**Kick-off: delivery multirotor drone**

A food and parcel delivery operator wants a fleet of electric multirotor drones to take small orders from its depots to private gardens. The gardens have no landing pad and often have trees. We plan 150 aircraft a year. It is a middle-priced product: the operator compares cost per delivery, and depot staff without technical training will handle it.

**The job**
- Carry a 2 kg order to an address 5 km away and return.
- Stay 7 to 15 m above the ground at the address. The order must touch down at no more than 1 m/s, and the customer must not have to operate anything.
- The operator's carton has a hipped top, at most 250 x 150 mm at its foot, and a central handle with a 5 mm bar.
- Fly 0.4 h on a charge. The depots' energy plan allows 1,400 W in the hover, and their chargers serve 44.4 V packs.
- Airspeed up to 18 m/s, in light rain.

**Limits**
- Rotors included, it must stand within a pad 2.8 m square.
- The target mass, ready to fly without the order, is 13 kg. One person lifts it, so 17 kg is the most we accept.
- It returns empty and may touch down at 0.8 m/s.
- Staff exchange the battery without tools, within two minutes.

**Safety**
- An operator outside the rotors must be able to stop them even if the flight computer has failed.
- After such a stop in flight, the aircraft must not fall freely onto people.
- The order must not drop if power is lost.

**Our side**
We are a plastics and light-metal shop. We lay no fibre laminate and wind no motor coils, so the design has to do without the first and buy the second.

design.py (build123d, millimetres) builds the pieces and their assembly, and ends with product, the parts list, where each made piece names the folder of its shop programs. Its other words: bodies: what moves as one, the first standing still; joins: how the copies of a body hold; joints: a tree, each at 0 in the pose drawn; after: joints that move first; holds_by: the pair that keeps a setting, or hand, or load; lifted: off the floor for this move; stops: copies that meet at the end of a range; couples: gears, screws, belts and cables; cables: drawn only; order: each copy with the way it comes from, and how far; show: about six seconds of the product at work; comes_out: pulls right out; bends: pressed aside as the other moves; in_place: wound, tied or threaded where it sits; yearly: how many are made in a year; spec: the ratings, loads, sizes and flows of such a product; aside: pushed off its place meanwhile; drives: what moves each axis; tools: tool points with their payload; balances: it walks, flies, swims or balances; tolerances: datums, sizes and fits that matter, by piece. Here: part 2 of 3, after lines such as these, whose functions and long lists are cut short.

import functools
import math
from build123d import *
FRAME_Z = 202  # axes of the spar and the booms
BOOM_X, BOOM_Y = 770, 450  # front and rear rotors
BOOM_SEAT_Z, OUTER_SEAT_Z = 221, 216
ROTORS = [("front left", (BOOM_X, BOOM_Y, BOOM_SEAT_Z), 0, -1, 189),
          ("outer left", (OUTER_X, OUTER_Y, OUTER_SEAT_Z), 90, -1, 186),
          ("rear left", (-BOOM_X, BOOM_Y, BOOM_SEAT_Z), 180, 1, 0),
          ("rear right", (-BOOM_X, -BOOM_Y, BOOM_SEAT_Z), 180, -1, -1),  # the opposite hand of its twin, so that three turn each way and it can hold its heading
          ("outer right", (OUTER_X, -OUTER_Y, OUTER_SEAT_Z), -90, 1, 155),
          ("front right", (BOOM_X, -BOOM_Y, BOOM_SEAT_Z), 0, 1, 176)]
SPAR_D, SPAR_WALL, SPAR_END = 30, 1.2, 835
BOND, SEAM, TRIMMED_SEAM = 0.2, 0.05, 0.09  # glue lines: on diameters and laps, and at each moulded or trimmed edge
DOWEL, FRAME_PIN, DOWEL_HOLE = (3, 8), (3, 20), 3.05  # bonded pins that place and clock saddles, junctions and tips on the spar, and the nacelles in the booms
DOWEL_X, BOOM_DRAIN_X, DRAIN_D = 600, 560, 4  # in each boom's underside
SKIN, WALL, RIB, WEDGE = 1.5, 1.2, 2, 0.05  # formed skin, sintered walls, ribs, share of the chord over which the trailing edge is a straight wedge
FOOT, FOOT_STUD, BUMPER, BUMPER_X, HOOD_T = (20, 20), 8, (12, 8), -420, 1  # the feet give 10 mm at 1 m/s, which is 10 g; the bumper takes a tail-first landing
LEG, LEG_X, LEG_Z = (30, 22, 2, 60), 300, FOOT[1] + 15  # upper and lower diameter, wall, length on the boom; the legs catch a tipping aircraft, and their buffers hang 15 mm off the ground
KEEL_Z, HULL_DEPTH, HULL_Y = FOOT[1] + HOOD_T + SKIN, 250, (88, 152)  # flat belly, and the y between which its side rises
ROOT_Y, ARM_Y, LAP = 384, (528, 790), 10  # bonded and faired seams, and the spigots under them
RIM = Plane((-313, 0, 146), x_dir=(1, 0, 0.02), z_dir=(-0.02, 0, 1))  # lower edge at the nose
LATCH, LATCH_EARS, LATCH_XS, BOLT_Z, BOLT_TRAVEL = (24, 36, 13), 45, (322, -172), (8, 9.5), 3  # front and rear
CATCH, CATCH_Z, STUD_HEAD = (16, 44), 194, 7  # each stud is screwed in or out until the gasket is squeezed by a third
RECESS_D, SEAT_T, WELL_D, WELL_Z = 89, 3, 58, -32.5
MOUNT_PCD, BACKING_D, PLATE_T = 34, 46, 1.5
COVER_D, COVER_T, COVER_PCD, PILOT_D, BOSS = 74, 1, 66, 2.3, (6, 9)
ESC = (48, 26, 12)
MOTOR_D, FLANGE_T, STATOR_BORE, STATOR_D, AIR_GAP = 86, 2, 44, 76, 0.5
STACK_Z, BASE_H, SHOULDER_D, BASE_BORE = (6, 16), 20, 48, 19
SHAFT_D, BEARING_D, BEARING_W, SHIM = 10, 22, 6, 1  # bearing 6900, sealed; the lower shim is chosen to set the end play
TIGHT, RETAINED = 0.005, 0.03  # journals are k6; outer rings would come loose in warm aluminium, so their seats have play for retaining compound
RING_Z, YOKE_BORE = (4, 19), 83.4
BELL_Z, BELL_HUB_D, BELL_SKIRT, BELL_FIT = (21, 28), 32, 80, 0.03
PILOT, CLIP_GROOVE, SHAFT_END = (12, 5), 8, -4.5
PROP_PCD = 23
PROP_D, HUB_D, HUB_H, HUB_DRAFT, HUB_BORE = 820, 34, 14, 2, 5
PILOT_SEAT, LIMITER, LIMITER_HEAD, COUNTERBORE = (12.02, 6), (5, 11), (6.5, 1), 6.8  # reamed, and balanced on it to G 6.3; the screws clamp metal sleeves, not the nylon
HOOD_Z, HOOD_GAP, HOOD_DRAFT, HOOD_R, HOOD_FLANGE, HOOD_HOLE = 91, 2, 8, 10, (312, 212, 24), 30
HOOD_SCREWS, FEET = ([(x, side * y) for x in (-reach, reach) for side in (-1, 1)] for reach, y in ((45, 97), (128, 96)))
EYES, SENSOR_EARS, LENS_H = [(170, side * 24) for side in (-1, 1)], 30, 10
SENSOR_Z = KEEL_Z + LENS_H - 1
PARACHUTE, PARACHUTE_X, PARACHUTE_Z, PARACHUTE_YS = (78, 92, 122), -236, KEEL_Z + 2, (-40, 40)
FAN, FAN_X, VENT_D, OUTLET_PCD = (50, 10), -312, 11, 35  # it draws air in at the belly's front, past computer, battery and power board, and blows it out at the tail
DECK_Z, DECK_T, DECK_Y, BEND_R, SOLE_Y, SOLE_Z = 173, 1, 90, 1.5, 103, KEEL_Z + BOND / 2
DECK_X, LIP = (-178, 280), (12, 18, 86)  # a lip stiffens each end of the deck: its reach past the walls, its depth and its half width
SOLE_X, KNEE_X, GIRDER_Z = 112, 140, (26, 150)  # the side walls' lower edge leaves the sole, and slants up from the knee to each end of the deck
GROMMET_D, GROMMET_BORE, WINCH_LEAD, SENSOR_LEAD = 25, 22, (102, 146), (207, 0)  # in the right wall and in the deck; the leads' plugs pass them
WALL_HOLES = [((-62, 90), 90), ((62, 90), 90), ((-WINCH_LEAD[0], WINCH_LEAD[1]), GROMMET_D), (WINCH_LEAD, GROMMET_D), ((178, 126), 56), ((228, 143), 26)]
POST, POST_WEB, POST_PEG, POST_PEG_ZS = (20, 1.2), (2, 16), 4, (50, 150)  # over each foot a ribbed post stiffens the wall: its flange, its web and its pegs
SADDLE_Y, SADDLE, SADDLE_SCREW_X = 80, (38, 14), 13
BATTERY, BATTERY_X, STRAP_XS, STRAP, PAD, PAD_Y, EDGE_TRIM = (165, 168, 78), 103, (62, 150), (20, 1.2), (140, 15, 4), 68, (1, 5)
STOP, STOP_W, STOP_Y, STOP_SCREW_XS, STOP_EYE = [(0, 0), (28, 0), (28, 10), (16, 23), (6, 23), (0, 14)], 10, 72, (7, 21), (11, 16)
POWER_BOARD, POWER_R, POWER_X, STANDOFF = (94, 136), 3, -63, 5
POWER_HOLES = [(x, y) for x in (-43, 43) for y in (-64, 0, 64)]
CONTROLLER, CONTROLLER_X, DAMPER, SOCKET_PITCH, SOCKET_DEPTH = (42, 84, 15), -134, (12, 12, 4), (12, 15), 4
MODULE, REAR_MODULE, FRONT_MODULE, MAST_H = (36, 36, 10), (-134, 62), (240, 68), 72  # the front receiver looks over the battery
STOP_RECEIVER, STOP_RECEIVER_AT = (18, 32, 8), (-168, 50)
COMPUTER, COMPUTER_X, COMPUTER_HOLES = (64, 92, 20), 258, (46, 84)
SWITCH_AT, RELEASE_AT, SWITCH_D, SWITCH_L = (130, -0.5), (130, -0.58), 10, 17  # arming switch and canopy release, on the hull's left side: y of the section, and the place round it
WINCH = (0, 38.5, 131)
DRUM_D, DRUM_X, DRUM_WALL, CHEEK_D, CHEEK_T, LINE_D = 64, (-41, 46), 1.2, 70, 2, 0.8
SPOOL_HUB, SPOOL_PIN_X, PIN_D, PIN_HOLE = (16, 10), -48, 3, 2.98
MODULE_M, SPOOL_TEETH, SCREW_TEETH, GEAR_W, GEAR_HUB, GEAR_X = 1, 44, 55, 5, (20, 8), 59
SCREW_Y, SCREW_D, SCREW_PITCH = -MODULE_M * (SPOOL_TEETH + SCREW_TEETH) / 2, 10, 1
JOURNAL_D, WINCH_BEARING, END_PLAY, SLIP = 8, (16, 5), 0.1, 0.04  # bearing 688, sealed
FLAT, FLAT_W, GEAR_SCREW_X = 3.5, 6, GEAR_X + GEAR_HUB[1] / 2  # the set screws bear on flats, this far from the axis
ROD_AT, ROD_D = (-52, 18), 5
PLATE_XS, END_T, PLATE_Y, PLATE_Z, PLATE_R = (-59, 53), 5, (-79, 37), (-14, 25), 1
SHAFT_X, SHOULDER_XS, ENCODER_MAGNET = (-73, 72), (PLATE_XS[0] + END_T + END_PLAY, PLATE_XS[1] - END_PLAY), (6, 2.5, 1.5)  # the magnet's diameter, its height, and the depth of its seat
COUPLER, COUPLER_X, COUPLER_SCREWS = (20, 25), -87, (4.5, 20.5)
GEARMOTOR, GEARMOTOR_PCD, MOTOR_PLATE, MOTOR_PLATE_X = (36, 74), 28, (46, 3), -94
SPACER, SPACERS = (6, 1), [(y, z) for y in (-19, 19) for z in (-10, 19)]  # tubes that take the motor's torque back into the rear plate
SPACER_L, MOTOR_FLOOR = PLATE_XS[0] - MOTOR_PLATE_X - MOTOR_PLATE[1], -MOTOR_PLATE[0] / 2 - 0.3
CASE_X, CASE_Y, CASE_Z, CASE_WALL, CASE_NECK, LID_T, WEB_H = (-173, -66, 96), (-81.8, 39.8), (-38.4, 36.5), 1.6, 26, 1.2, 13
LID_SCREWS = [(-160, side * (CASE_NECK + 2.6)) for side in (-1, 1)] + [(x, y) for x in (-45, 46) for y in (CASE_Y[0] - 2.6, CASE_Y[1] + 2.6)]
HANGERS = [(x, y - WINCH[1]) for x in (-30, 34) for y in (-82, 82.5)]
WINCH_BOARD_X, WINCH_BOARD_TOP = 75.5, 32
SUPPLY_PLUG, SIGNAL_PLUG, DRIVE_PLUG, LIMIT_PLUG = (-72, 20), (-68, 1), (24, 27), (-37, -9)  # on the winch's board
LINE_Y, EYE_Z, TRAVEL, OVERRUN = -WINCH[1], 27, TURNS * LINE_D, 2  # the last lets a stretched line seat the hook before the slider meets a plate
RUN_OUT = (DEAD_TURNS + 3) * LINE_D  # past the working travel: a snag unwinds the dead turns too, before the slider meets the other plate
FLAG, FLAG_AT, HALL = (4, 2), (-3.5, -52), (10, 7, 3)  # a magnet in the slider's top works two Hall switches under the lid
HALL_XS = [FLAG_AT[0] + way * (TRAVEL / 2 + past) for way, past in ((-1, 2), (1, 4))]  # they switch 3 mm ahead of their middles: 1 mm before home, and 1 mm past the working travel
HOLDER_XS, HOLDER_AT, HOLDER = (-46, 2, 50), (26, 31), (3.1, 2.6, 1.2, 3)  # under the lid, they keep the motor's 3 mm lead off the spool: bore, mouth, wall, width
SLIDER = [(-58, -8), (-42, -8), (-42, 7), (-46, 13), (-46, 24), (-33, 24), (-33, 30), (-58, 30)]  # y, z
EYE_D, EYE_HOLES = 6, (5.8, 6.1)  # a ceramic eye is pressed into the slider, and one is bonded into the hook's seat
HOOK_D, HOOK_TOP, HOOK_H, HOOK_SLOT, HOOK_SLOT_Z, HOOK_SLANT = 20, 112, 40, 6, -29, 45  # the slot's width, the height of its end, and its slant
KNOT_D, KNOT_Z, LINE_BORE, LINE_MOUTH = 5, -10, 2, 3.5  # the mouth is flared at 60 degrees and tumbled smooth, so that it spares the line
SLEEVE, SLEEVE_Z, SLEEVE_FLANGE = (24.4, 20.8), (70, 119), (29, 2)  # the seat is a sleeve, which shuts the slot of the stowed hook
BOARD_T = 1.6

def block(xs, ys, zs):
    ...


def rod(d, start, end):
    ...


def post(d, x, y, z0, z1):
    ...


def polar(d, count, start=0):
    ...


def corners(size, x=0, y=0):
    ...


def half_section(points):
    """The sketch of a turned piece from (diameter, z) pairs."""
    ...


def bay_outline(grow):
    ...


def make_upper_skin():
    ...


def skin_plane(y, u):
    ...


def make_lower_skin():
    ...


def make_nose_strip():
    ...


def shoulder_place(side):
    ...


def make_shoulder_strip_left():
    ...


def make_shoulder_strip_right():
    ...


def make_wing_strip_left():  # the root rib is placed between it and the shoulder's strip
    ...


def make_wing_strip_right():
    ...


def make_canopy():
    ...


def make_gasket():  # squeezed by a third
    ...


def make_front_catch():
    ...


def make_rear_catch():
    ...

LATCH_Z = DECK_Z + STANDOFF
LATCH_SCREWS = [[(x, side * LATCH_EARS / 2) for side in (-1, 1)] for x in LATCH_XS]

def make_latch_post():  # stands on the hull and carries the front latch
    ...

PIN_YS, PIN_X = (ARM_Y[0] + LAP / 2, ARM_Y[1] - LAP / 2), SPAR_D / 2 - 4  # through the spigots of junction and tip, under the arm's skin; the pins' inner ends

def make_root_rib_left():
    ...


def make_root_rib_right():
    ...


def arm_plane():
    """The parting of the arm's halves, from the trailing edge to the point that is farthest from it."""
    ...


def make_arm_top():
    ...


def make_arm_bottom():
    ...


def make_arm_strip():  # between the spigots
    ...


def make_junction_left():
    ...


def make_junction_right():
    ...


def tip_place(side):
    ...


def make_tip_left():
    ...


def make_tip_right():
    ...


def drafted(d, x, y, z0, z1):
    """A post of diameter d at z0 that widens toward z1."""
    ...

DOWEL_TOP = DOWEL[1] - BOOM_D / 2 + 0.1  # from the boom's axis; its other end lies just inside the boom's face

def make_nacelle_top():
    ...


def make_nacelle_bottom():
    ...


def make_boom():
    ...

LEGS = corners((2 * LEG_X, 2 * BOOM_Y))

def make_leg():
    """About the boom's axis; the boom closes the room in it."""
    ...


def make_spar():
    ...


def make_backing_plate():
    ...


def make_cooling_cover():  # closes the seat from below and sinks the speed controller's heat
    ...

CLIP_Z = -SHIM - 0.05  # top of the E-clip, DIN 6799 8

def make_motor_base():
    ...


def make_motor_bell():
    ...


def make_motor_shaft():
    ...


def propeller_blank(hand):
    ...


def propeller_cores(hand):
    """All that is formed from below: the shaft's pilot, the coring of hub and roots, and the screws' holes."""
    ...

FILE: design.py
def counterbores():
    return [Solid.make_cone(COUNTERBORE / 2, COUNTERBORE / 2 + 0.1, 5, Plane((*at, LIMITER[1] - LIMITER_HEAD[1]))) for at in polar(PROP_PCD, 4, 45)]


def propeller(hand):
    with BuildPart() as prop:
        add(propeller_blank(hand))
        add(propeller_cores(hand) + counterbores(), mode=Mode.SUBTRACT)
        add(post(HUB_BORE, 0, 0, 0, HUB_H), mode=Mode.SUBTRACT)  # drilled where the sprue stood, for the balancing spindle
        add([post(PILOT_SEAT[0], 0, 0, 0, PILOT_SEAT[1]), post(PILOT[0] - 0.2, 0, 0, 0, PILOT_SEAT[1] + 0.5)], mode=Mode.SUBTRACT)
    return prop.part


def make_propeller_ccw():
    return propeller(1)


def make_propeller_cw():
    return propeller(-1)


# ======== Chassis ========

BATTERY_Z = DECK_Z + PAD[2]
POWER_POSTS = [(POWER_X + x, y) for x, y in POWER_HOLES]
STANDOFFS = POWER_POSTS + corners(COMPUTER_HOLES, COMPUTER_X) + LATCH_SCREWS[1]
SADDLE_SCREWS = corners((2 * SADDLE_SCREW_X, 2 * SADDLE_Y))
STOP_X = BATTERY_X + BATTERY[0] / 2 + 0.5
STOP_SCREWS = [(STOP_X + x, side * STOP_Y) for x in STOP_SCREW_XS for side in (-1, 1)]
CLINCH_HOLE, STRAP_WINDOW = 4.2, (STRAP[0] + 2, BATTERY[1] / 2 - EDGE_TRIM[0], DECK_Z - 7)  # length, y in the deck, z in the wall
DECK_HOLES = [*[(at, CLINCH_HOLE) for at in STANDOFFS], *[(at, 4.5) for at in SADDLE_SCREWS + STOP_SCREWS + [(x, y + WINCH[1]) for x, y in HANGERS]], (SENSOR_LEAD, GROMMET_D),
              ((BATTERY_X, 0), 116), ((12, 0), 44), ((POWER_X, 32), 54), ((POWER_X, -32), 54), ((CONTROLLER_X, 0), 40), ((COMPUTER_X, 0), 54)]  # the last six save weight and pass air
PEG_HOLES = [((x, z), POST_PEG + 0.3) for x, _ in FEET[::2] for z in POST_PEG_ZS]


def wall_end(way):
    """The edge of a side wall from the sole to the deck's rear (-1) or front (1) end, as x and z."""
    return [(way * SOLE_X, GIRDER_Z[0]), (way * KNEE_X, GIRDER_Z[0]), (DECK_X[way > 0], GIRDER_Z[1])]


def deck_lip(x, way):
    reach, depth, _ = LIP
    bends = [(x + way * (reach - inset), DECK_Z - inset) for inset in (0, DECK_T)]
    with BuildSketch(Plane.XZ) as lip:
        Polygon(*[(x, DECK_Z), bends[0], *[(at, DECK_Z - depth) for at, _ in bends], bends[1], (x, DECK_Z - DECK_T)][::-way], align=None)
        for at, r in zip(bends, (BEND_R + DECK_T, BEND_R)):
            fillet(lip.vertices().sort_by_distance(at)[0], r)
    return lip.sketch


def make_chassis():
    y, z, sole = DECK_Y - DECK_T / 2, DECK_Z - DECK_T / 2, SOLE_Z + DECK_T / 2
    with BuildPart() as chassis:
        with BuildSketch(Plane.YZ.offset(DECK_X[0])):
            with BuildLine():
                FilletPolyline((-SOLE_Y, sole), (-y, sole), (-y, z), (y, z), (y, sole), (SOLE_Y, sole), radius=BEND_R + DECK_T / 2)
                offset(amount=DECK_T / 2, side=Side.BOTH, kind=Kind.INTERSECTION)
            make_face()
            Rectangle(2 * SOLE_Y, 2 * DECK_Z + 2, mode=Mode.INTERSECT)
        extrude(amount=DECK_X[1] - DECK_X[0])
        for x, way in zip(DECK_X, (-1, 1)):
            extrude(deck_lip(x, way), amount=LIP[2], both=True)
        with BuildSketch(Plane.XZ):
            for way in (-1, 1):
                Polygon(*[(way * SOLE_X, 0), *wall_end(way), (DECK_X[way > 0], 0)][::-way], align=None)
            for at, d in WALL_HOLES + PEG_HOLES:
                with Locations(at):
                    Circle(d / 2)
        extrude(amount=SOLE_Y + 1, both=True, mode=Mode.SUBTRACT)
        length, inner, low = STRAP_WINDOW
        add([block((x - length / 2, x + length / 2), ys, (low, DECK_Z + 1)) for x in STRAP_XS for ys in ((inner, SOLE_Y), (-SOLE_Y, -inner))], mode=Mode.SUBTRACT)
        add([post(d, *at, DECK_Z - DECK_T, DECK_Z) for at, d in DECK_HOLES] + [post(CLINCH_HOLE, *at, SOLE_Z, SOLE_Z + DECK_T) for at in HOOD_SCREWS], mode=Mode.SUBTRACT)
    return chassis.part


def make_spar_saddle():
    foot, (length, width) = DECK_Z - FRAME_Z, SADDLE
    with BuildPart() as saddle:
        with BuildSketch(Plane.XZ):
            Circle(length / 2)
            Rectangle(length, -foot, align=(Align.CENTER, Align.MAX))
            Circle((SPAR_D + BOND) / 2, mode=Mode.SUBTRACT)
        extrude(amount=width / 2, both=True)
        chamfer(saddle.edges().filter_by(GeomType.CIRCLE).filter_by(lambda e: e.is_closed), 0.8)
        add([post(5, way * SADDLE_SCREW_X, 0, foot, foot + 9) for way in (-1, 1)], mode=Mode.SUBTRACT)
        add(rod(DOWEL_HOLE, (0, 0, 0), (length, 0, 0)), mode=Mode.SUBTRACT)
    return saddle.part


POST_Z = KEEL_Z + BOND


def make_foot_post():
    """About the foot's axis, with the wall toward -Y."""
    (width, flange), (web, depth), wall, top = POST, POST_WEB, DECK_Y + BOND / 2 - FEET[1][1], DECK_Z - 4
    with BuildPart() as pillar:
        add(block((-width / 2, width / 2), (wall, wall + flange), (POST_Z, top)))
        with BuildSketch(Plane.YZ):
            Polygon((wall, POST_Z), (wall + 10, POST_Z), (wall + depth, POST_Z + 30), (wall + depth, top - 60), (wall + 4, top), (wall, top), align=None)
        extrude(amount=web / 2, both=True)
        add([post(11, 0, 0, POST_Z, POST_Z + 12), block((-5.5, 5.5), (wall, 0), (POST_Z, POST_Z + 12))])
        add([rod(POST_PEG, (0, wall, z), (0, wall - 2, z)) for z in POST_PEG_ZS])
        add(post(5, 0, 0, POST_Z, POST_Z + 9), mode=Mode.SUBTRACT)
    return pillar.part


def make_battery_stop():
    with BuildPart() as stop:
        with BuildSketch(Plane.XZ):
            Polygon(*STOP, align=None)
            with Locations(STOP_EYE):
                Circle(2.5, mode=Mode.SUBTRACT)
        extrude(amount=STOP_W / 2, both=True)
        fillet(stop.edges().filter_by(GeomType.CIRCLE), 1)
        add([post(5, x, 0, 0, 9) for x in STOP_SCREW_XS], mode=Mode.SUBTRACT)
    return stop.part


def make_antenna_mast():
    with BuildPart() as mast:
        add([block((-12, 12), (-12, 12), (0, WALL)), block((-14, 14), (-14, 14), (MAST_H - WALL, MAST_H))])
        add([block((-9, 9), (-WALL / 2, WALL / 2), (0, MAST_H)), block((-WALL / 2, WALL / 2), (-9, 9), (0, MAST_H))])
    return mast.part


def hood_flange():
    with BuildSketch() as outline:
        RectangleRounded(*HOOD_FLANGE)
    return outline.sketch


HOOD_HOLES = [(3.4, HOOD_SCREWS), (4.5, FEET)]


def hood_body(depth):
    """The hood's dome, depth under its upper face, from the underside of its flange."""
    with BuildPart() as dome:
        extrude(Pos(0, 0, FOOT[1]) * bay_outline(-HOOD_GAP - depth), amount=HOOD_Z - depth - FOOT[1], taper=HOOD_DRAFT)
        fillet(dome.edges().group_by(Axis.Z)[-1], HOOD_R - depth)
    return dome.part


def make_hood():
    with BuildPart() as hood:
        extrude(Pos(0, 0, FOOT[1]) * hood_flange(), amount=HOOD_T)
        add(hood_body(0))
        fillet(hood.faces().filter_by(Axis.Z).group_by(Axis.Z)[1][0].inner_wires()[0].edges(), HOOD_T)
        add(hood_body(HOOD_T), mode=Mode.SUBTRACT)
        add([post(HOOD_HOLE, 0, 0, HOOD_Z - 5, HOOD_Z)] + [post(d, *at, FOOT[1], KEEL_Z) for d, places in HOOD_HOLES for at in places], mode=Mode.SUBTRACT)
    return hood.part


SENSOR_SCREWS = [(x, y + way * SENSOR_EARS / 2) for x, y in EYES for way in (-1, 1)]


def make_sensor_cradle():
    with BuildPart() as cradle:
        with BuildSketch(Plane.XY.offset(KEEL_Z + BOND)):
            with Locations((EYES[0][0], 0)):
                RectangleRounded(26, 2 * SENSOR_SCREWS[-1][1] + 10, 6)
            for places, d in ((EYES, 19.4), (SENSOR_SCREWS, PILOT_D)):
                with Locations(places):
                    Circle(d / 2, mode=Mode.SUBTRACT)
        extrude(amount=SENSOR_Z - KEEL_Z - BOND)
    return cradle.part


def make_parachute_cradle():
    length, width, _ = PARACHUTE
    with BuildPart() as cradle:
        with BuildSketch(Plane.XY.offset(KEEL_Z + BOND - PARACHUTE_Z)):
            RectangleRounded(length + 3.4, width + 3.4, 21.7)
            RectangleRounded(length - 20, width - 26, 10, mode=Mode.SUBTRACT)
            with Locations([(0, y) for y in PARACHUTE_YS]):
                Circle(2.25, mode=Mode.SUBTRACT)
        extrude(amount=24)
        with BuildSketch():
            RectangleRounded(length + 0.4, width + 0.4, 20.2)
        extrude(amount=24, mode=Mode.SUBTRACT)
    return cradle.part


def make_power_board():
    with BuildPart() as board:
        with BuildSketch():
            RectangleRounded(*POWER_BOARD, POWER_R)
            with Locations(POWER_HOLES):
                Circle(1.6, mode=Mode.SUBTRACT)
        extrude(amount=BOARD_T)
    return board.part


# ======== Winch; turned pieces have their z along the product's x ========

def case_plans(inset):
    """The housing's two rooms at its rim, the cassette's and the motor's, each with the height of its floor."""
    x0, x1, x2 = CASE_X
    for xs, ys, floor in (((x1, x2), CASE_Y, CASE_Z[0]), ((x0, x1 + 12), (-CASE_NECK, CASE_NECK), MOTOR_FLOOR - CASE_WALL)):
        with BuildSketch(Plane.XY.offset(CASE_Z[1])) as plan:
            with Locations((sum(xs) / 2, sum(ys) / 2)):
                RectangleRounded(xs[1] - xs[0] - 2 * inset, ys[1] - ys[0] - 2 * inset, 5 - inset)
        yield plan.sketch, floor + inset


def tapered(xs, ys, z0, z1, taper=0.5):
    """A block with this plan at z0, whose sides lean in toward z1."""
    return Solid.extrude_taper(Face(Wire.make_polygon([(xs[i], ys[j], z0) for i, j in ((0, 0), (1, 0), (1, 1), (0, 1))][::1 if z1 > z0 else -1])), (0, 0, z1 - z0), taper)


def plate_slots():
    """x from and to, the y of its two holders, lower and upper z of each plate, and of the board, that drops into the housing."""
    return [*[((x, x + END_T), (-65, 14), PLATE_Z) for x in PLATE_XS], ((MOTOR_PLATE_X, MOTOR_PLATE_X + MOTOR_PLATE[1]), (-10, 10), (MOTOR_FLOOR, -MOTOR_FLOOR)),
            ((WINCH_BOARD_X, WINCH_BOARD_X + BOARD_T), (-54, 14), (PLATE_Z[0], WINCH_BOARD_TOP))]


@functools.cache
def housing_bodies():
    """The housing's outside, and all that the core forms."""
    (floor, top), hang, half = CASE_Z, DECK_Z - DECK_T - WINCH[2], 0.4 * CASE_WALL
    with BuildPart() as outside:
        for plan, low in case_plans(0):
            extrude(plan, amount=low - top, taper=1)
        add([drafted(6.4, *at, top - 11, top) for at in LID_SCREWS])
        for x, y in HANGERS:
            wall = CASE_Y[y > 0] - math.copysign(1, y)
            add([drafted(8.2, x, y, hang - 12, top), drafted(8.3, x, y, hang, top)])
            add(Solid.make_loft([Wire.make_polygon([(x + i * t / 2, at, z) for i, at in ((-1, wall), (1, wall), (1, end), (-1, end))]) for t, end, z in ((1.4, wall + math.copysign(1, y), -10), (2.4, y, hang - 12), (2.6, y, top))], ruled=True))
        add([block((x, x + 4), (-12, 12), (floor, 4 - CASE_NECK)) for x in range(-158, -104, 10)], mode=Mode.SUBTRACT)  # air for the motor
    with BuildPart() as room:
        for plan, low in case_plans(CASE_WALL):
            extrude(plan, amount=low - top, taper=1)
        webs = [x + END_T / 2 for x in PLATE_XS]  # under the end plates, and from them to the hook's seat
        add([*[tapered((x - half, x + half), CASE_Y, floor, floor + WEB_H) for x in webs], tapered(webs, (LINE_Y - half, LINE_Y + half), floor, floor + WEB_H)], mode=Mode.SUBTRACT)
        for (x0, x1), ys, (z0, _) in plate_slots():  # each plate stands in the notches of two ribs
            low, rear = floor if z0 > MOTOR_FLOOR else z0 - 1, CASE_X[1] + 1 if x0 == PLATE_XS[0] else x0 - 3
            add([tapered((rear, x1 + 3), (y - 1, y + 1), low, z0 + 5) - tapered((x0 - 0.2, x1 + 0.2), (y - 3, y + 3), z0 + 6, z0, 1) for y in ys], mode=Mode.SUBTRACT)
        add(drafted(SLEEVE[0] + 3.4, 0, LINE_Y, floor + 5, floor), mode=Mode.SUBTRACT)
        add(Solid.make_cone((SLEEVE[0] + BOND) / 2, (SLEEVE[0] + BOND) / 2 + 0.14, WEB_H + 1, Plane((0, LINE_Y, floor))))
        add(tapered((WINCH_BOARD_X + 1.5, WINCH_BOARD_X + 13), (CASE_Y[0] - 4, CASE_Y[0] + 7), top, SIGNAL_PLUG[1] - 12, 3))  # notch for the plugs
        add([post(PILOT_D, *at, top - 9.5, top) for at in LID_SCREWS] + [post(5, *at, hang - 9, hang) for at in HANGERS])
    return outside.part, room.part


def make_winch_housing():
    outside, room = housing_bodies()
    with BuildPart() as housing:
        add(outside)
        add(room, mode=Mode.SUBTRACT)
    return housing.part


def make_winch_lid():
    top = CASE_Z[1]
    with BuildPart() as lid:
        for plan, _ in case_plans(0):
            extrude(plan, amount=LID_T)
        add([post(7.4, *at, top, top + LID_T) for at in LID_SCREWS])
        add([post(3.2, *at, top, top + LID_T) for at in LID_SCREWS] + [post(9.2, *at, top, top + LID_T) for at in HANGERS], mode=Mode.SUBTRACT)
        for (x0, x1), ys, (_, z1) in plate_slots():  # forks that keep the plates down and upright
            add([block((x0 - 2, x1 + 2), (y - 1.5, y + 1.5), (z1 - 2, top)) - block((x0 - 0.15, x1 + 0.15), (y - 2, y + 2), (z1 - 3, z1 + 0.1)) for y in ys])
        with BuildSketch(Plane.XY.offset(top)):  # rims that place the Hall switches
            with Locations([(x, FLAG_AT[1]) for x in HALL_XS]):
                Rectangle(HALL[0] + 2.4, HALL[1] + 2.4)
                Rectangle(HALL[0] + 0.4, HALL[1] + 0.4, mode=Mode.SUBTRACT)
        extrude(amount=-0.8)
        (y, z), (bore, mouth, wall, width) = HOLDER_AT, HOLDER
        with BuildSketch(*[Plane.YZ.offset(x) for x in HOLDER_XS]):  # the lead snaps into its holders from the side
            with Locations((y, z)):
                Circle(bore / 2 + wall)
                Rectangle(bore / 2 + wall, top - z, align=(Align.MAX, Align.MIN))
                Circle(bore / 2, mode=Mode.SUBTRACT)
                Rectangle(bore, mouth, align=(Align.MIN, Align.CENTER), mode=Mode.SUBTRACT)
        extrude(amount=width / 2, both=True)
    return lid.part


END_HOLES = [*[((y, 0), WINCH_BEARING[0] + RETAINED) for y in (0, SCREW_Y)], (ROD_AT, ROD_D + RETAINED)]  # reamed
END_WINDOWS = [((-25, 5.5), 22), ((22, 8), 15), ((-68, 12), 10)]


def make_end_plate():
    with BuildPart() as plate:
        with BuildSketch():
            with Locations((sum(PLATE_Y) / 2, sum(PLATE_Z) / 2)):
                RectangleRounded(PLATE_Y[1] - PLATE_Y[0], PLATE_Z[1] - PLATE_Z[0], PLATE_R)
            for at, d in END_HOLES + END_WINDOWS + [(at, 3) for at in SPACERS]:
                with Locations(at):
                    Circle(d / 2, mode=Mode.SUBTRACT)
        extrude(amount=END_T)
    return plate.part


MOTOR_PLATE_HOLES = [((0, 0), 18.2), *[(at, 3.4) for at in polar(GEARMOTOR_PCD, 4, 45) + SPACERS]]


def make_motor_plate():
    with BuildPart() as plate:
        with BuildSketch():
            RectangleRounded(MOTOR_PLATE[0], MOTOR_PLATE[0], PLATE_R)
            for at, d in MOTOR_PLATE_HOLES:
                with Locations(at):
                    Circle(d / 2, mode=Mode.SUBTRACT)
        extrude(amount=MOTOR_PLATE[1])
    return plate.part


def make_spacer():
    with BuildPart() as spacer:
        with BuildSketch():
            Circle(SPACER[0] / 2)
            Circle(SPACER[0] / 2 - SPACER[1], mode=Mode.SUBTRACT)
        extrude(amount=SPACER_L)
    return spacer.part


SPOOL_ENDS = (DRUM_X[0] - CHEEK_T, DRUM_X[1] + CHEEK_T)
SPOOL_WEB_Z = SPOOL_ENDS[0] + 3


def make_spool():
    (low, high), (rear, front), hub = DRUM_X, SPOOL_ENDS, SPOOL_ENDS[0] - SPOOL_HUB[1]
    with BuildPart() as spool:
        revolve(half_section([(SCREW_D, hub), (SPOOL_HUB[0], hub), (SPOOL_HUB[0], rear), (CHEEK_D, rear), (CHEEK_D, low), (DRUM_D, low), (DRUM_D, high), (CHEEK_D, high), (CHEEK_D, front),
                              (DRUM_D - 2 * DRUM_WALL, front), (DRUM_D - 2 * DRUM_WALL, SPOOL_WEB_Z), (SCREW_D, SPOOL_WEB_Z)]), Axis.Z)
        add(rod(PIN_HOLE, (0, -10, SPOOL_PIN_X), (0, 10, SPOOL_PIN_X)), mode=Mode.SUBTRACT)
    return spool.part


def shaft_end(way, end, seat=True):
    """From a shoulder of a winch shaft outward: the journal, the slip seat of a gear or coupling, the chamfer."""
    shoulder, tight = SHOULDER_XS[way > 0], JOURNAL_D + TIGHT
    slip = JOURNAL_D - SLIP if seat else tight
    past = shoulder + way * (END_T + 0.4)
    return [(tight, shoulder), *([(tight, past), (slip, past + way * 0.3)] if seat else []), (slip, end - way * 0.5), (slip - 1, end)]


SPOOL_SEAT = [(SCREW_D, SPOOL_WEB_Z + 1.3), (SCREW_D - SLIP, SPOOL_WEB_Z + 1), (SCREW_D - SLIP, SHOULDER_XS[0] + 0.3), (SCREW_D - SLIP - 0.6, SHOULDER_XS[0])]
CENTRE_HOLE, SCREW_RUNOUT = 3, (8.6, 0.7)  # 60 degrees, for the tailstock; diameter and length of the thread's chamfers
CENTRE_DEPTH = CENTRE_HOLE / 2 / math.tan(math.radians(30))


SPOOL_FLATS = (COUPLER_X + COUPLER_SCREWS[1], GEAR_SCREW_X)


def flat(z, length=FLAT_W):
    return block((-SCREW_D, SCREW_D), (FLAT, SCREW_D), (z - length / 2, z + length / 2))


def make_spool_shaft():
    with BuildPart() as shaft:
        revolve(half_section([(0, SHAFT_X[0]), *(SPOOL_SEAT + shaft_end(-1, SHAFT_X[0]))[::-1], (SCREW_D, SHOULDER_XS[1]), *shaft_end(1, SHAFT_X[1]), (0, SHAFT_X[1])]), Axis.Z)
        add([post(ENCODER_MAGNET[0] + 0.1, 0, 0, SHAFT_X[1] - ENCODER_MAGNET[2], SHAFT_X[1]), rod(PIN_HOLE, (0, -10, SPOOL_PIN_X), (0, 10, SPOOL_PIN_X)), *map(flat, SPOOL_FLATS)], mode=Mode.SUBTRACT)
    return shaft.part


def make_lead_screw():  # one plain M10 x 1 thread lays a single layer, where a self-reversing screw would lay several
    (rear, front), (neck, lead_in) = SHOULDER_XS, SCREW_RUNOUT
    with BuildPart() as lead:
        revolve(half_section([(0, PLATE_XS[0]), *shaft_end(-1, PLATE_XS[0], False)[::-1], (neck, rear), (SCREW_D, rear + lead_in), (SCREW_D, front - lead_in), (neck, front), *shaft_end(1, SHAFT_X[1]),
                              (CENTRE_HOLE, SHAFT_X[1]), (0, SHAFT_X[1] - CENTRE_DEPTH)]), Axis.Z)
        add(flat(GEAR_SCREW_X), mode=Mode.SUBTRACT)
    return lead.part


BACKLASH = 0.1


def gear(teeth):
    """A spur gear of 20 degrees, with its hub below and a set screw toward -Y."""
    pitch, pressure = MODULE_M * teeth / 2, math.radians(20)
    base, root, tip = pitch * math.cos(pressure), pitch - 1.25 * MODULE_M, pitch + MODULE_M
    involute = lambda a: math.tan(a) - a
    flank = [(r, (math.pi * MODULE_M / 2 - BACKLASH) / 2 / pitch + involute(pressure) - involute(math.acos(min(base / r, 1)))) for r in (root, pitch - 0.1 * MODULE_M, tip)]
    with BuildPart() as wheel:
        with BuildSketch(Plane.XY.offset(GEAR_HUB[1])):
            with BuildLine():
                for k in range(teeth):
                    rise, fall, after = ([Vector(r, 0).rotate(Axis.Z, math.degrees(side * a) + 360 * n / teeth) for r, a in flank] for side, n in ((-1, k), (1, k), (-1, k + 1)))
                    add([Edge.make_three_point_arc(*rise), Edge.make_line(rise[2], fall[2]), Edge.make_three_point_arc(*fall[::-1]), Edge.make_line(fall[0], after[0])])
            make_face()
        extrude(amount=GEAR_W)
        add(post(GEAR_HUB[0], 0, 0, 0, GEAR_HUB[1]))
        add([post(JOURNAL_D, 0, 0, 0, GEAR_HUB[1] + GEAR_W), rod(3, (0, 0, GEAR_HUB[1] / 2), (0, -GEAR_HUB[0], GEAR_HUB[1] / 2))], mode=Mode.SUBTRACT)
    return wheel.part


def make_spool_gear():
    return gear(SPOOL_TEETH)


def make_screw_gear():
    return gear(SCREW_TEETH)


SLIDER_X = (SHOULDER_XS[0] + TRAVEL / 2 + OVERRUN, SHOULDER_XS[1] - TRAVEL / 2 - RUN_OUT)  # about the eye; its ends meet the plates
SLIDER_R, SLIDER_TOP, FLAG_HOLE, DRILL_POINT = 3.2, SLIDER[-1][1], FLAG[0] - 0.1, 0.3  # the last is a share of the drill's diameter


def slider_outline():
    with BuildSketch() as outline:
        Polygon(*SLIDER, align=None)
        fillet(outline.vertices().filter_by(lambda v: v.X == SLIDER[3][0]), SLIDER_R)
    return outline.sketch


def make_slider():
    with BuildPart() as slider:
        extrude(Pos(0, 0, SLIDER_X[0]) * slider_outline(), amount=SLIDER_X[1] - SLIDER_X[0])
        add([post(SCREW_D, SCREW_Y, 0, *SLIDER_X), post(ROD_D + 0.2, *ROD_AT, *SLIDER_X), rod(EYE_HOLES[0], (LINE_Y, EYE_Z - 4, 0), (LINE_Y, EYE_Z + 4, 0))], mode=Mode.SUBTRACT)
        floor = Plane((FLAG_AT[1], SLIDER_TOP - FLAG[1], FLAG_AT[0]), z_dir=(0, -1, 0))
        add([floor * post(FLAG_HOLE, 0, 0, -FLAG[1], 0), Solid.make_cone(FLAG_HOLE / 2, 0, DRILL_POINT * FLAG_HOLE, floor)], mode=Mode.SUBTRACT)
    return slider.part


ROD_L = PLATE_XS[1] + END_T - PLATE_XS[0]


def make_guide_rod():
    with BuildPart() as guide:
        Cylinder(ROD_D / 2, ROD_L, align=(Align.CENTER, Align.CENTER, Align.MIN))
    return guide.part


HOOK_OUTSIDE = [(6, 0), (HOOK_D, (6 - HOOK_D) / 2), (HOOK_D, 5 - HOOK_H), (HOOK_D - 10, -HOOK_H)]
MOUTH_DEPTH = LINE_MOUTH / 2 / math.tan(math.radians(30))
HANDLE_Z = HOOK_TOP + HOOK_SLOT_Z - HOOK_SLOT / 2  # where the parcel's handle lies


def make_hook_seat():
    """The hook's cone stops in it; ramps from its two points turn the handle into two notches, across the aircraft, and the wall between them covers the slot's mouth."""
    (outside, bore), (low, high), (flange, thick), floor, eye = SLEEVE, SLEEVE_Z, SLEEVE_FLANGE, WINCH[2] + CASE_Z[0], EYE_HOLES[1]
    cone = lambda d: (d, HOOK_TOP + (HOOK_OUTSIDE[0][0] - d) / 2)
    with BuildPart() as seat:
        revolve(half_section([(bore + 1.2, low), (outside, low), (outside, floor - thick), (flange, floor - thick), (flange, floor), (outside, floor), (outside, HOOK_TOP - 6), (eye + 4, HOOK_TOP + 1), (eye + 4, high),
                              (eye, high), cone(eye), cone(bore), (bore, low + 2)]), Axis.Z)
        add(block((-HOOK_SLOT / 2, HOOK_SLOT / 2), (-outside, outside), (low, HANDLE_Z + HOOK_SLOT)), mode=Mode.SUBTRACT)
        for i, j in corners((2, 2)):
            point = Vector(i * outside / 2, 0)
            way = Vector(i * HOOK_SLOT / 2, j * math.sqrt(outside ** 2 - HOOK_SLOT ** 2) / 2) - point
            with BuildSketch(Plane(point, x_dir=way, z_dir=(way.Y, -way.X, 0))):
                Polygon((0, low), (way.length, low), (way.length, HANDLE_Z + 2), align=None)
            extrude(amount=outside / 4, both=True, mode=Mode.SUBTRACT)
    return seat.part


def make_hook():
    """The handle hangs in the slot's end; once the ground takes the parcel, the slanted roof cams the sinking hook off it."""
    with BuildPart() as hook:
        revolve(half_section([(0, 0), *HOOK_OUTSIDE, (0, -HOOK_H)]), Axis.Z)
        with BuildSketch(Plane.XZ):
            with Locations(Vector(0, HOOK_SLOT_Z) + Vector(HOOK_D / 2, 0).rotate(Axis.Z, HOOK_SLANT)):
                SlotCenterToCenter(HOOK_D, HOOK_SLOT, rotation=HOOK_SLANT)
            with Locations((0, KNOT_Z)):
                Circle(KNOT_D / 2)
        extrude(amount=HOOK_D, both=True, mode=Mode.SUBTRACT)
        add([post(LINE_BORE, 0, 0, KNOT_Z, 0), Solid.make_cone(LINE_MOUTH / 2, 0, MOUTH_DEPTH, Plane((0, 0, 0), z_dir=(0, 0, -1)))], mode=Mode.SUBTRACT)
    return hook.part


def make_winch_board():
    with BuildPart() as board:
        with BuildSketch():
            with Locations((sum(PLATE_Y) / 2, (PLATE_Z[0] + WINCH_BOARD_TOP) / 2)):
                RectangleRounded(PLATE_Y[1] - PLATE_Y[0], WINCH_BOARD_TOP - PLATE_Z[0], PLATE_R)
        extrude(amount=BOARD_T)
    return board.part


# ======== Bought parts ========

def ring(outside, bore, z0, z1):
    return Solid.revolve(half_section([(bore, z0), (outside, z0), (outside, z1), (bore, z1)]), 360, Axis.Z)


def screw(d, length, head, key):
    """Under its head, given as (diameter, z) pairs, the shank points to -Z; key is the hexagon socket's size."""
    top = head[-1][1]
    with BuildPart() as bolt:
        revolve(half_section([(0, -length), (d - 0.7, -length), (d, 0.35 - length), (d, 0), *[p for p in head if p != (d, 0)], (0, top)]), Axis.Z)
        with BuildSketch(Plane.XY.offset(top)):
            RegularPolygon(key / 2, 6, major_radius=False)
        extrude(amount=-0.55 * d if top >= d or not top else -0.6 * top, mode=Mode.SUBTRACT)
    return bolt.part


def cap_screw(d, length):  # ISO 4762
    head = {3: 5.5, 4: 7}[d]
    return screw(d, length, [(head, 0), (head, 0.9 * d), (0.9 * head, d)], {3: 2.5, 4: 3}[d])


def button_screw(d, length):  # ISO 7380
    return screw(d, length, [(1.9 * d, 0), (1.9 * d, 0.08 * d), (1.6 * d, 0.33 * d), (0.85 * d, 0.55 * d)], {3: 2, 4: 2.5}[d])


def tapping_screw(length):
    with BuildPart() as bolt:
        revolve(half_section([(0, -length), (0.6, -length), (2.9, 2.3 - length), (2.9, 0), (5.5, 0), (5.5, 1.4), (3.6, 2.4), (0, 2.4)]), Axis.Z)
        add([block((-1.4, 1.4), (-0.3, 0.3), (1.1, 2.4)), block((-0.3, 0.3), (-1.4, 1.4), (1.1, 2.4))], mode=Mode.SUBTRACT)
    return bolt.part


def make_e_clip():  # DIN 6799 8
    with BuildPart() as clip:
        with BuildSketch():
            Circle(8)
            Circle(CLIP_GROOVE / 2, mode=Mode.SUBTRACT)
            Polygon((0, -3.3), (9, -3.5), (9, 3.5), (0, 3.3), align=None, mode=Mode.SUBTRACT)
        extrude(amount=1)
    return clip.part


def make_stator():
    with BuildPart() as stator:
        with BuildSketch(Plane.XY.offset(STACK_Z[0])):
            Circle(STATOR_D / 2)
            Circle(STATOR_BORE / 2, mode=Mode.SUBTRACT)
            with PolarLocations(STATOR_D / 2 - 5.5, 24, start_angle=7.5):
                Rectangle(13, 1.2, mode=Mode.SUBTRACT)
        extrude(amount=STACK_Z[1] - STACK_Z[0])
        with BuildSketch(Plane.YZ.offset(26.5), mode=Mode.PRIVATE) as coil:
            with Locations((0, sum(STACK_Z) / 2)):
                SlotOverall(STACK_Z[1] - STACK_Z[0] + 6, 5.4, rotation=90)
        with PolarLocations(0, 24):
            add(Solid.extrude(coil.sketch.face(), (9.5, 0, 0)))
    return stator.part


def make_magnet_ring():
    bore = STATOR_D + 2 * AIR_GAP
    with BuildPart() as rotor:
        with BuildSketch(Plane.XY.offset(STACK_Z[0] - 0.5)):
            Circle(YOKE_BORE / 2 + 0.5)
            Circle(bore / 2, mode=Mode.SUBTRACT)
            with PolarLocations(bore / 2, 28):
                Rectangle(10, 1.6, mode=Mode.SUBTRACT)
        extrude(amount=STACK_Z[1] - STACK_Z[0] + 1)
        add(ring(MOTOR_D, YOKE_BORE, *RING_Z))
    return rotor.part


def case(size, r=3):
    """A module's case, standing on z = 0."""
    with BuildPart() as box:
        with BuildSketch():
            RectangleRounded(size[0], size[1], r)
        extrude(amount=size[2])
        chamfer(box.edges().group_by(Axis.Z)[-1], min(r / 2, 1))
    return box.part


def make_speed_controller():
    with BuildPart() as unit:
        add(case((*ESC[:2], 8), 2))
        add([rod(8, (2, y, ESC[2] - 4), (20, y, ESC[2] - 4)) for y in (-6, 6)])  # capacitors
        add(block((-2.5 - ESC[0] / 2, 1 - ESC[0] / 2), (-10, 10), (0, ESC[2])))
        add(block((-2.5 - ESC[0] / 2, -ESC[0] / 2), (-9, 9), (3.5, ESC[2] - 1.5)), mode=Mode.SUBTRACT)  # sockets for supply and signal
    return unit.part


def make_battery():
    with BuildPart() as pack:
        add(case(BATTERY, 5))
        chamfer(pack.edges().group_by(Axis.Z)[0], 1)
        add(block((-BATTERY[0] / 2 - 14, -BATTERY[0] / 2), (-17, 17), (52, 68)))  # anti-spark plug with the monitor's pins
    return pack.part


def make_strap():
    low, high = DECK_Z - DECK_T - EDGE_TRIM[0], BATTERY_Z + BATTERY[2]
    with BuildPart() as strap:
        with BuildSketch(Plane.YZ):
            with Locations((0, (low + high) / 2)):
                RectangleRounded(BATTERY[1] + 2 * STRAP[1], high - low + 2 * STRAP[1], STRAP[1])
                Rectangle(BATTERY[1], high - low, mode=Mode.SUBTRACT)
        extrude(amount=STRAP[0] / 2, both=True)
    return strap.part


def make_edge_trim():
    """On the deck's edge in a strap's window; the edge lies along X at y = 0, and the deck toward -Y."""
    (thick, depth), half = EDGE_TRIM, STRAP[0] / 2 + 0.5
    with BuildPart() as trim:
        add(block((-half, half), (thick - depth, thick), (-DECK_T - thick, thick)))
        fillet(trim.edges().filter_by(Axis.X).group_by(Axis.Y)[-1], thick)
        add(block((-half, half), (-depth, 0), (-DECK_T, 0)), mode=Mode.SUBTRACT)
    return trim.part


def make_foot():
    with BuildPart() as foot:
        revolve(half_section([(0, -FOOT[1]), (FOOT[0] - 4, -FOOT[1]), (FOOT[0], 2 - FOOT[1]), (FOOT[0], 0), (4, 0), (4, FOOT_STUD), (0, FOOT_STUD)]), Axis.Z)
    return foot.part


BOLT, BOLT_Y = (10, 10), 2.1  # its edge lies over the stud's head


def make_latch_case():
    with BuildPart() as latch:
        add([case(LATCH, 2), case((12, LATCH_EARS + 8, 2), 3)])
        revolve(half_section([(0, 1), (STUD_HEAD + 0.4, 1), (STUD_HEAD + 0.4, LATCH[2] - 2.3), (STUD_HEAD + 5, LATCH[2]), (0, LATCH[2])]), Axis.Z, mode=Mode.SUBTRACT)
        add(block((-BOLT[0] / 2 - 0.1, BOLT[0] / 2 + 0.1), (BOLT_Y, BOLT_Y + BOLT[1] + BOLT_TRAVEL), (BOLT_Z[0] - 0.05, BOLT_Z[1] + 0.05)), mode=Mode.SUBTRACT)
        add([post(3.2, 0, side * LATCH_EARS / 2, 0, 2) for side in (-1, 1)], mode=Mode.SUBTRACT)
    return latch.part


def make_latch_bolt():
    with BuildPart() as bolt:
        add(block((-BOLT[0] / 2, BOLT[0] / 2), (BOLT_Y, BOLT_Y + BOLT[1]), BOLT_Z))
        chamfer(bolt.edges().group_by(Axis.Z)[-1].sort_by(Axis.Y)[0], 0.8)
    return bolt.part


STUD_Z = (BOLT_Z[0] - 5, CATCH_Z - LATCH_Z + 6)

def make_latch_stud():
    with BuildPart() as stud:
        revolve(half_section([(0, STUD_Z[0]), (3.5, STUD_Z[0]), (STUD_HEAD, BOLT_Z[0] - 1.5), (STUD_HEAD, BOLT_Z[0]), (4, BOLT_Z[0]), (4, STUD_Z[1]), (0, STUD_Z[1])]), Axis.Z)
        with BuildSketch(Plane.XY.offset(STUD_Z[0])):
            RegularPolygon(1, 6, major_radius=False)
        extrude(amount=2.5, mode=Mode.SUBTRACT)
    return stud.part


def make_fan():
    size, high = FAN
    with BuildPart() as fan:
        add(case((size, size, high), 4))
        add(ring(size - 3, 22, 0, high), mode=Mode.SUBTRACT)
        add([block((1 - size / 2, size / 2 - 1), (-1, 1), (0, 2)), block((-1, 1), (1 - size / 2, size / 2 - 1), (0, 2))])
        with PolarLocations(0, 7):
            add(block((10, size / 2 - 2.5), (-4, 4), (-0.4, 0.4)).rotate(Axis.X, 40).translate((0, 0, 6)))
    return fan.part


def make_release_knob():
    with BuildPart() as knob:
        add([post(12, 0, 0, 5, 8), post(5, 0, 0, 2, 5), post(14, 0, 0, 0, 2), post(SWITCH_D, 0, 0, 5 - SWITCH_L, 0), post(6, 0, 0, -SWITCH_L, 5 - SWITCH_L)])  # knob, stem, bezel, bush, ferrule
    return knob.part


def make_flight_controller():
    with BuildPart() as unit:
        add(case(CONTROLLER))
        with Locations((0, 0, CONTROLLER[2])), GridLocations(*SOCKET_PITCH, 3, 5):  # sockets
            Box(5, 12, 2 * SOCKET_DEPTH, mode=Mode.SUBTRACT)
    return unit.part


def make_computer():
    with BuildPart() as unit:
        add(case((*COMPUTER[:2], 2), 3))
        add(block((-COMPUTER[0] / 2, COMPUTER[0] / 2), (-35, 35), (0, COMPUTER[2])))
        add([block((-COMPUTER[0] / 2, COMPUTER[0] / 2), (y - 2, y + 2), (COMPUTER[2] - 6, COMPUTER[2])) for y in range(-30, 31, 6)], mode=Mode.SUBTRACT)  # fins
        add([post(3.2, *at, 0, 2) for at in corners(COMPUTER_HOLES)], mode=Mode.SUBTRACT)
    return unit.part


def belly_sensor(height):
    with BuildPart() as unit:
        add([case((SENSOR_EARS + 8, 26, 2), 3), case((22, 26, height), 2), post(19, 0, 0, -LENS_H, 0)])
        add([post(3.2, way * SENSOR_EARS / 2, 0, 0, 2) for way in (-1, 1)], mode=Mode.SUBTRACT)
    return unit.part


def make_parachute():
    with BuildPart() as unit:
        add(case(PARACHUTE, 20))
        add([post(4, 0, y, 0, 10) for y in PARACHUTE_YS], mode=Mode.SUBTRACT)
    return unit.part


def make_arming_switch():
    with BuildPart() as switch:
        add([post(8, 0, 0, 2, 3), post(14, 0, 0, 0, 2), post(SWITCH_D, 0, 0, 5 - SWITCH_L, 0), block((-3, 3), (-0.3, 0.3), (-SWITCH_L, 5 - SWITCH_L))])  # button, bezel, bush, tags
    return switch.part


def make_switch_nut():  # ISO 4035 M10 x 0.75
    with BuildPart() as nut:
        with BuildSketch():
            RegularPolygon(8, 6, major_radius=False)
            Circle(SWITCH_D / 2, mode=Mode.SUBTRACT)
        extrude(amount=5)
    return nut.part


def make_grommet():
    d, t = GROMMET_D, DECK_T
    return Solid.revolve(half_section([(GROMMET_BORE, 1.5), (d + 1.5, 1.5), (d + 3, 0), (d, 0), (d, -t), (d + 3, -t), (d + 1.5, -t - 1.5), (GROMMET_BORE, -t - 1.5)]), 360, Axis.Z)


def make_gearmotor_case():
    d, length = GEARMOTOR
    with BuildPart() as motor:
        revolve(half_section([(0, -length), (d - 4, -length), (d - 4, 12 - length), (d, 12 - length), (d, 0), (18, 0), (18, 2), (JOURNAL_D + 0.1, 2), (JOURNAL_D + 0.1, -8.1), (0, -8.1)]), Axis.Z)
        add([post(3, *at, -6, 0) for at in polar(GEARMOTOR_PCD, 4, 45)], mode=Mode.SUBTRACT)
    return motor.part


def make_gearmotor_output():
    with BuildPart() as shaft:
        add(post(JOURNAL_D, 0, 0, -8, 17))
        add(flat(11, 14), mode=Mode.SUBTRACT)
    return shaft.part


def make_coupling():
    d, length = COUPLER
    with BuildPart() as coupling:
        add(ring(d, JOURNAL_D + 0.02, 0, length))
        add([ring(d + 1, d - 4, z, z + 1) for z in (8.5, 15.5)], mode=Mode.SUBTRACT)
        add([rod(4, (0, 0, z), (0, d, z)) for z in COUPLER_SCREWS], mode=Mode.SUBTRACT)
    return coupling.part


# ======== Places ========

def facing(origin, z, x=(0, 1, 0)):
    return Plane(origin, x_dir=x, z_dir=z).location


def along(x, y=0, z=0, first=(0, 1, 0)):
    """On the winch: the piece's z along the product's x."""
    return facing((WINCH[0] + x, WINCH[1] + y, WINCH[2] + z), (1, 0, 0), first)


UPSIDE_DOWN = Rot(180, 0, 0)
SEATS = [Location(seat, (0, 0, out)) for _, seat, out, _, _ in ROTORS]
BELLS = [Location(seat, (0, 0, angle)) for _, seat, _, _, angle in ROTORS]
GEAR_PLACES = [along(GEAR_X, y, first=(0, -1, 0)) for y in (0, SCREW_Y)]
WINCH_BEARINGS = [along(x, y) for y in (0, SCREW_Y) for x in PLATE_XS]
POWER_Z, STOWED_X, EXIT_Z = DECK_Z + STANDOFF, -TRAVEL / 2, SLEEVE_Z[1] - WINCH[2] - 3
SENSORS, ARM_PLANE, SWITCH, RELEASE = [(*at, SENSOR_Z) for at in EYES], arm_plane(), skin_plane(*SWITCH_AT), skin_plane(*RELEASE_AT)
LATCHES, POSTS = [Location((x, 0, LATCH_Z)) for x in LATCH_XS], [Location((*at, 0), (0, 0, 180 * (at[1] < 0))) for at in FEET]
HALLS = [(x, FLAG_AT[1], CASE_Z[1] - HALL[2]) for x in HALL_XS]
NACELLES = [SEATS[k] * Pos(0, 0, FRAME_Z - BOOM_SEAT_Z) for k in (0, 2, 3, 5)]
ARMS = [Pos(0, y, 0) * ARM_PLANE.location for y in (ARM_Y[0], -ARM_Y[1])]

if __name__ == "__main__":
    arm_top, arm_bottom, nacelle_top, nacelle_bottom, saddle = make_arm_top(), make_arm_bottom(), make_nacelle_top(), make_nacelle_bottom(), make_spar_saddle()
    boom, backing, cover, controller = make_boom(), make_backing_plate(), make_cooling_cover(), make_speed_controller()
    base, stator, bell, magnets, shaft, clip = make_motor_base(), make_stator(), make_motor_bell(), make_magnet_ring(), make_motor_shaft(), make_e_clip()
    outer, inner, shim = ring(BEARING_D, 14.3, 0, BEARING_W), ring(13.8, SHAFT_D, 0, BEARING_W), ring(13, SHAFT_D + 0.1, 0, SHIM)
    small_outer, small_inner = ring(WINCH_BEARING[0], 11.1, 0, WINCH_BEARING[1]), ring(10.6, JOURNAL_D, 0, WINCH_BEARING[1])
    cw, ccw, end_plate, strap = make_propeller_cw(), make_propeller_ccw(), make_end_plate(), make_strap()
    spacer, spacer_screw, eye = make_spacer(), cap_screw(3, 40), ring(EYE_D, 3, -3, 3) + ring(EYE_D + 1.5, 3, 3, 4)
    mount_screw, prop_screw, hanger_screw, small_screw, tapping = cap_screw(4, 12), cap_screw(3, 16), button_screw(4, 8), button_screw(3, 6), tapping_screw(9.5)
    set_screw, coupling_screw, dowel, frame_pin = screw(3, 6, [(3, 0)], 1.5), screw(4, 6, [(4, 0)], 2), post(DOWEL[0], 0, 0, 0, DOWEL[1]), post(FRAME_PIN[0], 0, 0, 0, FRAME_PIN[1])
    insert, standoff, clinch, grommet = ring(5, 4, -6, 0), ring(CLINCH_HOLE, 3, 0, STANDOFF + DECK_T), ring(6.3, 3, 0, 1.5) + ring(CLINCH_HOLE, 3, -0.9, 0), make_grommet()
    foot, damper, pad, antenna, hall, edge_trim, nut = make_foot(), case(DAMPER, 1), case(PAD, 1), case(MODULE), case(HALL, 1), make_edge_trim(), make_switch_nut()
    latch, latch_bolt, stud, foot_post, battery_stop, arm_strip, leg = make_latch_case(), make_latch_bolt(), make_latch_stud(), make_foot_post(), make_battery_stop(), make_arm_strip(), make_leg()
    limiter = ring(LIMITER[0], 3.4, 0, LIMITER[1]) + ring(LIMITER_HEAD[0], 3.4, LIMITER[1] - LIMITER_HEAD[1], LIMITER[1])
    assembly = Compound(children=[
        Location() * make_chassis(),  # Chassis-1
        *[Location((*at, DECK_Z - DECK_T)) * standoff for at in STANDOFFS],  # Standoff
        *[Location((*at, SOLE_Z + DECK_T)) * clinch for at in HOOD_SCREWS],  # Clinch nut
        *[place * grommet for place in (facing((WINCH_LEAD[0], -DECK_Y, WINCH_LEAD[1]), (0, -1, 0), (1, 0, 0)), Location((*SENSOR_LEAD, DECK_Z)))],  # Grommet
        *[Location((x, side * STRAP_WINDOW[1], DECK_Z), (0, 0, 180 * (side < 0))) * edge_trim for x in STRAP_XS for side in (-1, 1)],  # Edge trim
        *[place * foot_post for place in POSTS],  # Foot post
        *[place * Pos(0, 0, POST_Z) * UPSIDE_DOWN * insert for place in POSTS],  # Foot insert
        *[Location((STOP_X, side * STOP_Y, DECK_Z)) * battery_stop for side in (-1, 1)],  # Battery stop
        *[Location((*at, DECK_Z)) * UPSIDE_DOWN * insert for at in STOP_SCREWS],  # Stop insert
        *[Location((*at, DECK_Z - DECK_T)) * UPSIDE_DOWN * hanger_screw for at in STOP_SCREWS],  # Stop screw, nylon patch
        *[Location((0, side * SADDLE_Y, FRAME_Z)) * saddle for side in (-1, 1)],  # Spar saddle
        *[Location((*at, DECK_Z)) * UPSIDE_DOWN * insert for at in SADDLE_SCREWS],  # Saddle insert
        *[Location((*at, DECK_Z - DECK_T)) * UPSIDE_DOWN * hanger_screw for at in SADDLE_SCREWS],  # Saddle screw, nylon patch
        Location((0, 0, FRAME_Z)) * make_spar(),  # Spar-1
        *[facing((PIN_X, side * SADDLE_Y, FRAME_Z), (1, 0, 0)) * dowel for side in (-1, 1)],  # Saddle dowel
        *[facing((PIN_X, side * y, FRAME_Z), (1, 0, 0)) * frame_pin for side in (1, -1) for y in PIN_YS],  # Frame pin
        Location() * make_root_rib_left(),  # Root rib left-1
        Location() * make_root_rib_right(),  # Root rib right-1
        Location() * make_upper_skin(),  # Upper skin-1
        Location() * make_lower_skin(),  # Lower skin-1
        Location() * make_nose_strip(),  # Nose strip-1
        shoulder_place(1) * make_shoulder_strip_left(),  # Shoulder strip left-1
        shoulder_place(-1) * make_shoulder_strip_right(),  # Shoulder strip right-1
        Location() * make_wing_strip_left(),  # Wing strip left-1
        Location() * make_wing_strip_right(),  # Wing strip right-1
        Location() * make_hood(),  # Hood-1
        *[Location((*at, FOOT[1])) * UPSIDE_DOWN * small_screw for at in HOOD_SCREWS],  # Hood screw, nylon patch
        *[Location((*at, z)) * foot for places, z in ((FEET, FOOT[1]), (LEGS, LEG_Z)) for at in places],  # Foot
        Location((BUMPER_X, 0, KEEL_Z - SKIN)) * Solid.make_cone(0.42 * BUMPER[0], BUMPER[0] / 2, BUMPER[1], Plane((0, 0, -BUMPER[1]))),  # Tail bumper-1
        RIM.location * make_canopy(),  # Canopy-1
        Location() * make_gasket(),  # Canopy gasket-1
        Location() * make_front_catch(),  # Front catch-1
        Location() * make_rear_catch(),  # Rear catch-1
        *[Location((x, 0, CATCH_Z)) * UPSIDE_DOWN * insert for x in LATCH_XS],  # Catch insert
        *[place * stud for place in LATCHES],  # Latch stud, nylon patch
        Location() * make_latch_post(),  # Latch post-1
        *[place * latch for place in LATCHES],  # Canopy latch
        *[place * latch_bolt for place in LATCHES],  # Canopy latch bolt
        *[Location((*at, LATCH_Z + 2)) * tapping for at in LATCH_SCREWS[0]],  # Front latch screw
        *[Location((*at, LATCH_Z + 2)) * small_screw for at in LATCH_SCREWS[1]],  # Rear latch screw, thread lock
        RELEASE.location * make_release_knob(),  # Canopy release-1
        Location() * make_junction_left(),  # Junction left-1
        Location() * make_junction_right(),  # Junction right-1
        *[place * arm_top for place in ARMS],  # Arm top
        *[place * arm_bottom for place in ARMS],  # Arm bottom
        *[Location((0, side * sum(ARM_Y) / 2, 0)) * arm_strip for side in (1, -1)],  # Arm strip
        tip_place(1) * make_tip_left(),  # Tip left-1
        tip_place(-1) * make_tip_right(),  # Tip right-1
        *[Location((0, side * BOOM_Y, FRAME_Z)) * boom for side in (1, -1)],  # Boom
        *[place * nacelle_top for place in NACELLES],  # Nacelle top
        *[place * nacelle_bottom for place in NACELLES],  # Nacelle bottom
        *[place * Pos(DOWEL_X - BOOM_X, 0, DOWEL_TOP - DOWEL[1]) * dowel for place in NACELLES],  # Nacelle dowel
        *[Location((*at, FRAME_Z)) * leg for at in LEGS],  # Leg
        *[Location((*at, LEG_Z)) * UPSIDE_DOWN * insert for at in LEGS],  # Leg insert
        *[seat * base for seat in SEATS],  # Motor base
        *[seat * stator for seat in SEATS],  # Motor stator
        *[seat * Pos(0, 0, z) * outer for seat in SEATS for z in (0, BASE_H - BEARING_W)],  # Motor bearing outer
        *[place * Pos(0, 0, z) * inner for place in BELLS for z in (0, BASE_H - BEARING_W)],  # Motor bearing inner
        *[place * Pos(0, 0, z) * shim for place in BELLS for z in (-SHIM, BASE_H)],  # Shim washer
        *[place * bell for place in BELLS],  # Motor bell
        *[place * magnets for place in BELLS],  # Motor rotor
        *[place * shaft for place in BELLS],  # Motor shaft
        *[place * Pos(0, 0, CLIP_Z - 1) * clip for place in BELLS],  # E-clip
        *[place * Pos(0, 0, BELL_Z[1]) * cw for place, rotor in zip(BELLS, ROTORS) if rotor[3] < 0],  # Propeller CW
        *[place * Pos(0, 0, BELL_Z[1]) * ccw for place, rotor in zip(BELLS, ROTORS) if rotor[3] > 0],  # Propeller CCW
        *[place * Pos(*at, BELL_Z[1]) * limiter for place in BELLS for at in polar(PROP_PCD, 4, 45)],  # Hub sleeve
        *[place * Pos(*at, BELL_Z[1] + LIMITER[1]) * prop_screw for place in BELLS for at in polar(PROP_PCD, 4, 45)],  # Hub screw, thread lock
        *[seat * Pos(0, 0, -SEAT_T - PLATE_T) * backing for seat in SEATS],  # Backing plate
        *[seat * Pos(*at, -SEAT_T - PLATE_T) * UPSIDE_DOWN * mount_screw for seat in SEATS for at in polar(MOUNT_PCD, 4, 45)],  # Mount screw, thread lock
        *[seat * Pos(0, 0, WELL_Z - COVER_T) * cover for seat in SEATS],  # Cooling cover
        *[seat * Pos(0, 0, WELL_Z) * controller for seat in SEATS],  # Speed controller
        *[seat * Pos(*at, WELL_Z - COVER_T) * UPSIDE_DOWN * tapping for seat in SEATS for at in polar(COVER_PCD, 3)],  # Cover screw
        Location((BATTERY_X, 0, BATTERY_Z)) * make_battery(),  # Battery-1
        *[Location((BATTERY_X + 8, side * PAD_Y, DECK_Z)) * pad for side in (-1, 1)],  # Battery pad
        *[Location((x, 0, 0)) * strap for x in STRAP_XS],  # Battery strap
        Location((POWER_X, 0, POWER_Z)) * make_power_board(),  # Power board-1
        *[Location((*at, POWER_Z + BOARD_T)) * small_screw for at in POWER_POSTS],  # Board screw, thread lock
        *[Location((*at, DECK_Z)) * damper for at in corners((26, 66), CONTROLLER_X)],  # Damper
        Location((CONTROLLER_X, 0, DECK_Z + DAMPER[2])) * make_flight_controller(),  # Flight controller-1
        Location((*FRONT_MODULE, DECK_Z)) * make_antenna_mast(),  # Antenna mast-1
        *[Location(at) * antenna for at in ((*REAR_MODULE, DECK_Z), (*FRONT_MODULE, DECK_Z + MAST_H))],  # Satellite antenna
        Location((*STOP_RECEIVER_AT, DECK_Z)) * case(STOP_RECEIVER),  # Stop receiver-1
        Location((FAN_X, 0, KEEL_Z + SEAM)) * make_fan(),  # Fan-1
        Location((REAR_MODULE[0], -REAR_MODULE[1], DECK_Z)) * case(MODULE),  # Telemetry radio-1
        Location((FRONT_MODULE[0], -FRONT_MODULE[1], DECK_Z)) * case(MODULE),  # Cellular modem-1
        Location((COMPUTER_X, 0, POWER_Z)) * make_computer(),  # Mission computer-1
        *[Location((*at, POWER_Z + 2)) * small_screw for at in corners(COMPUTER_HOLES, COMPUTER_X)],  # Computer screw, thread lock
        Location() * make_sensor_cradle(),  # Sensor cradle-1
        Location(SENSORS[0], (0, 0, 90)) * belly_sensor(18),  # Camera-1
        Location(SENSORS[1], (0, 0, 90)) * belly_sensor(24),  # Rangefinder-1
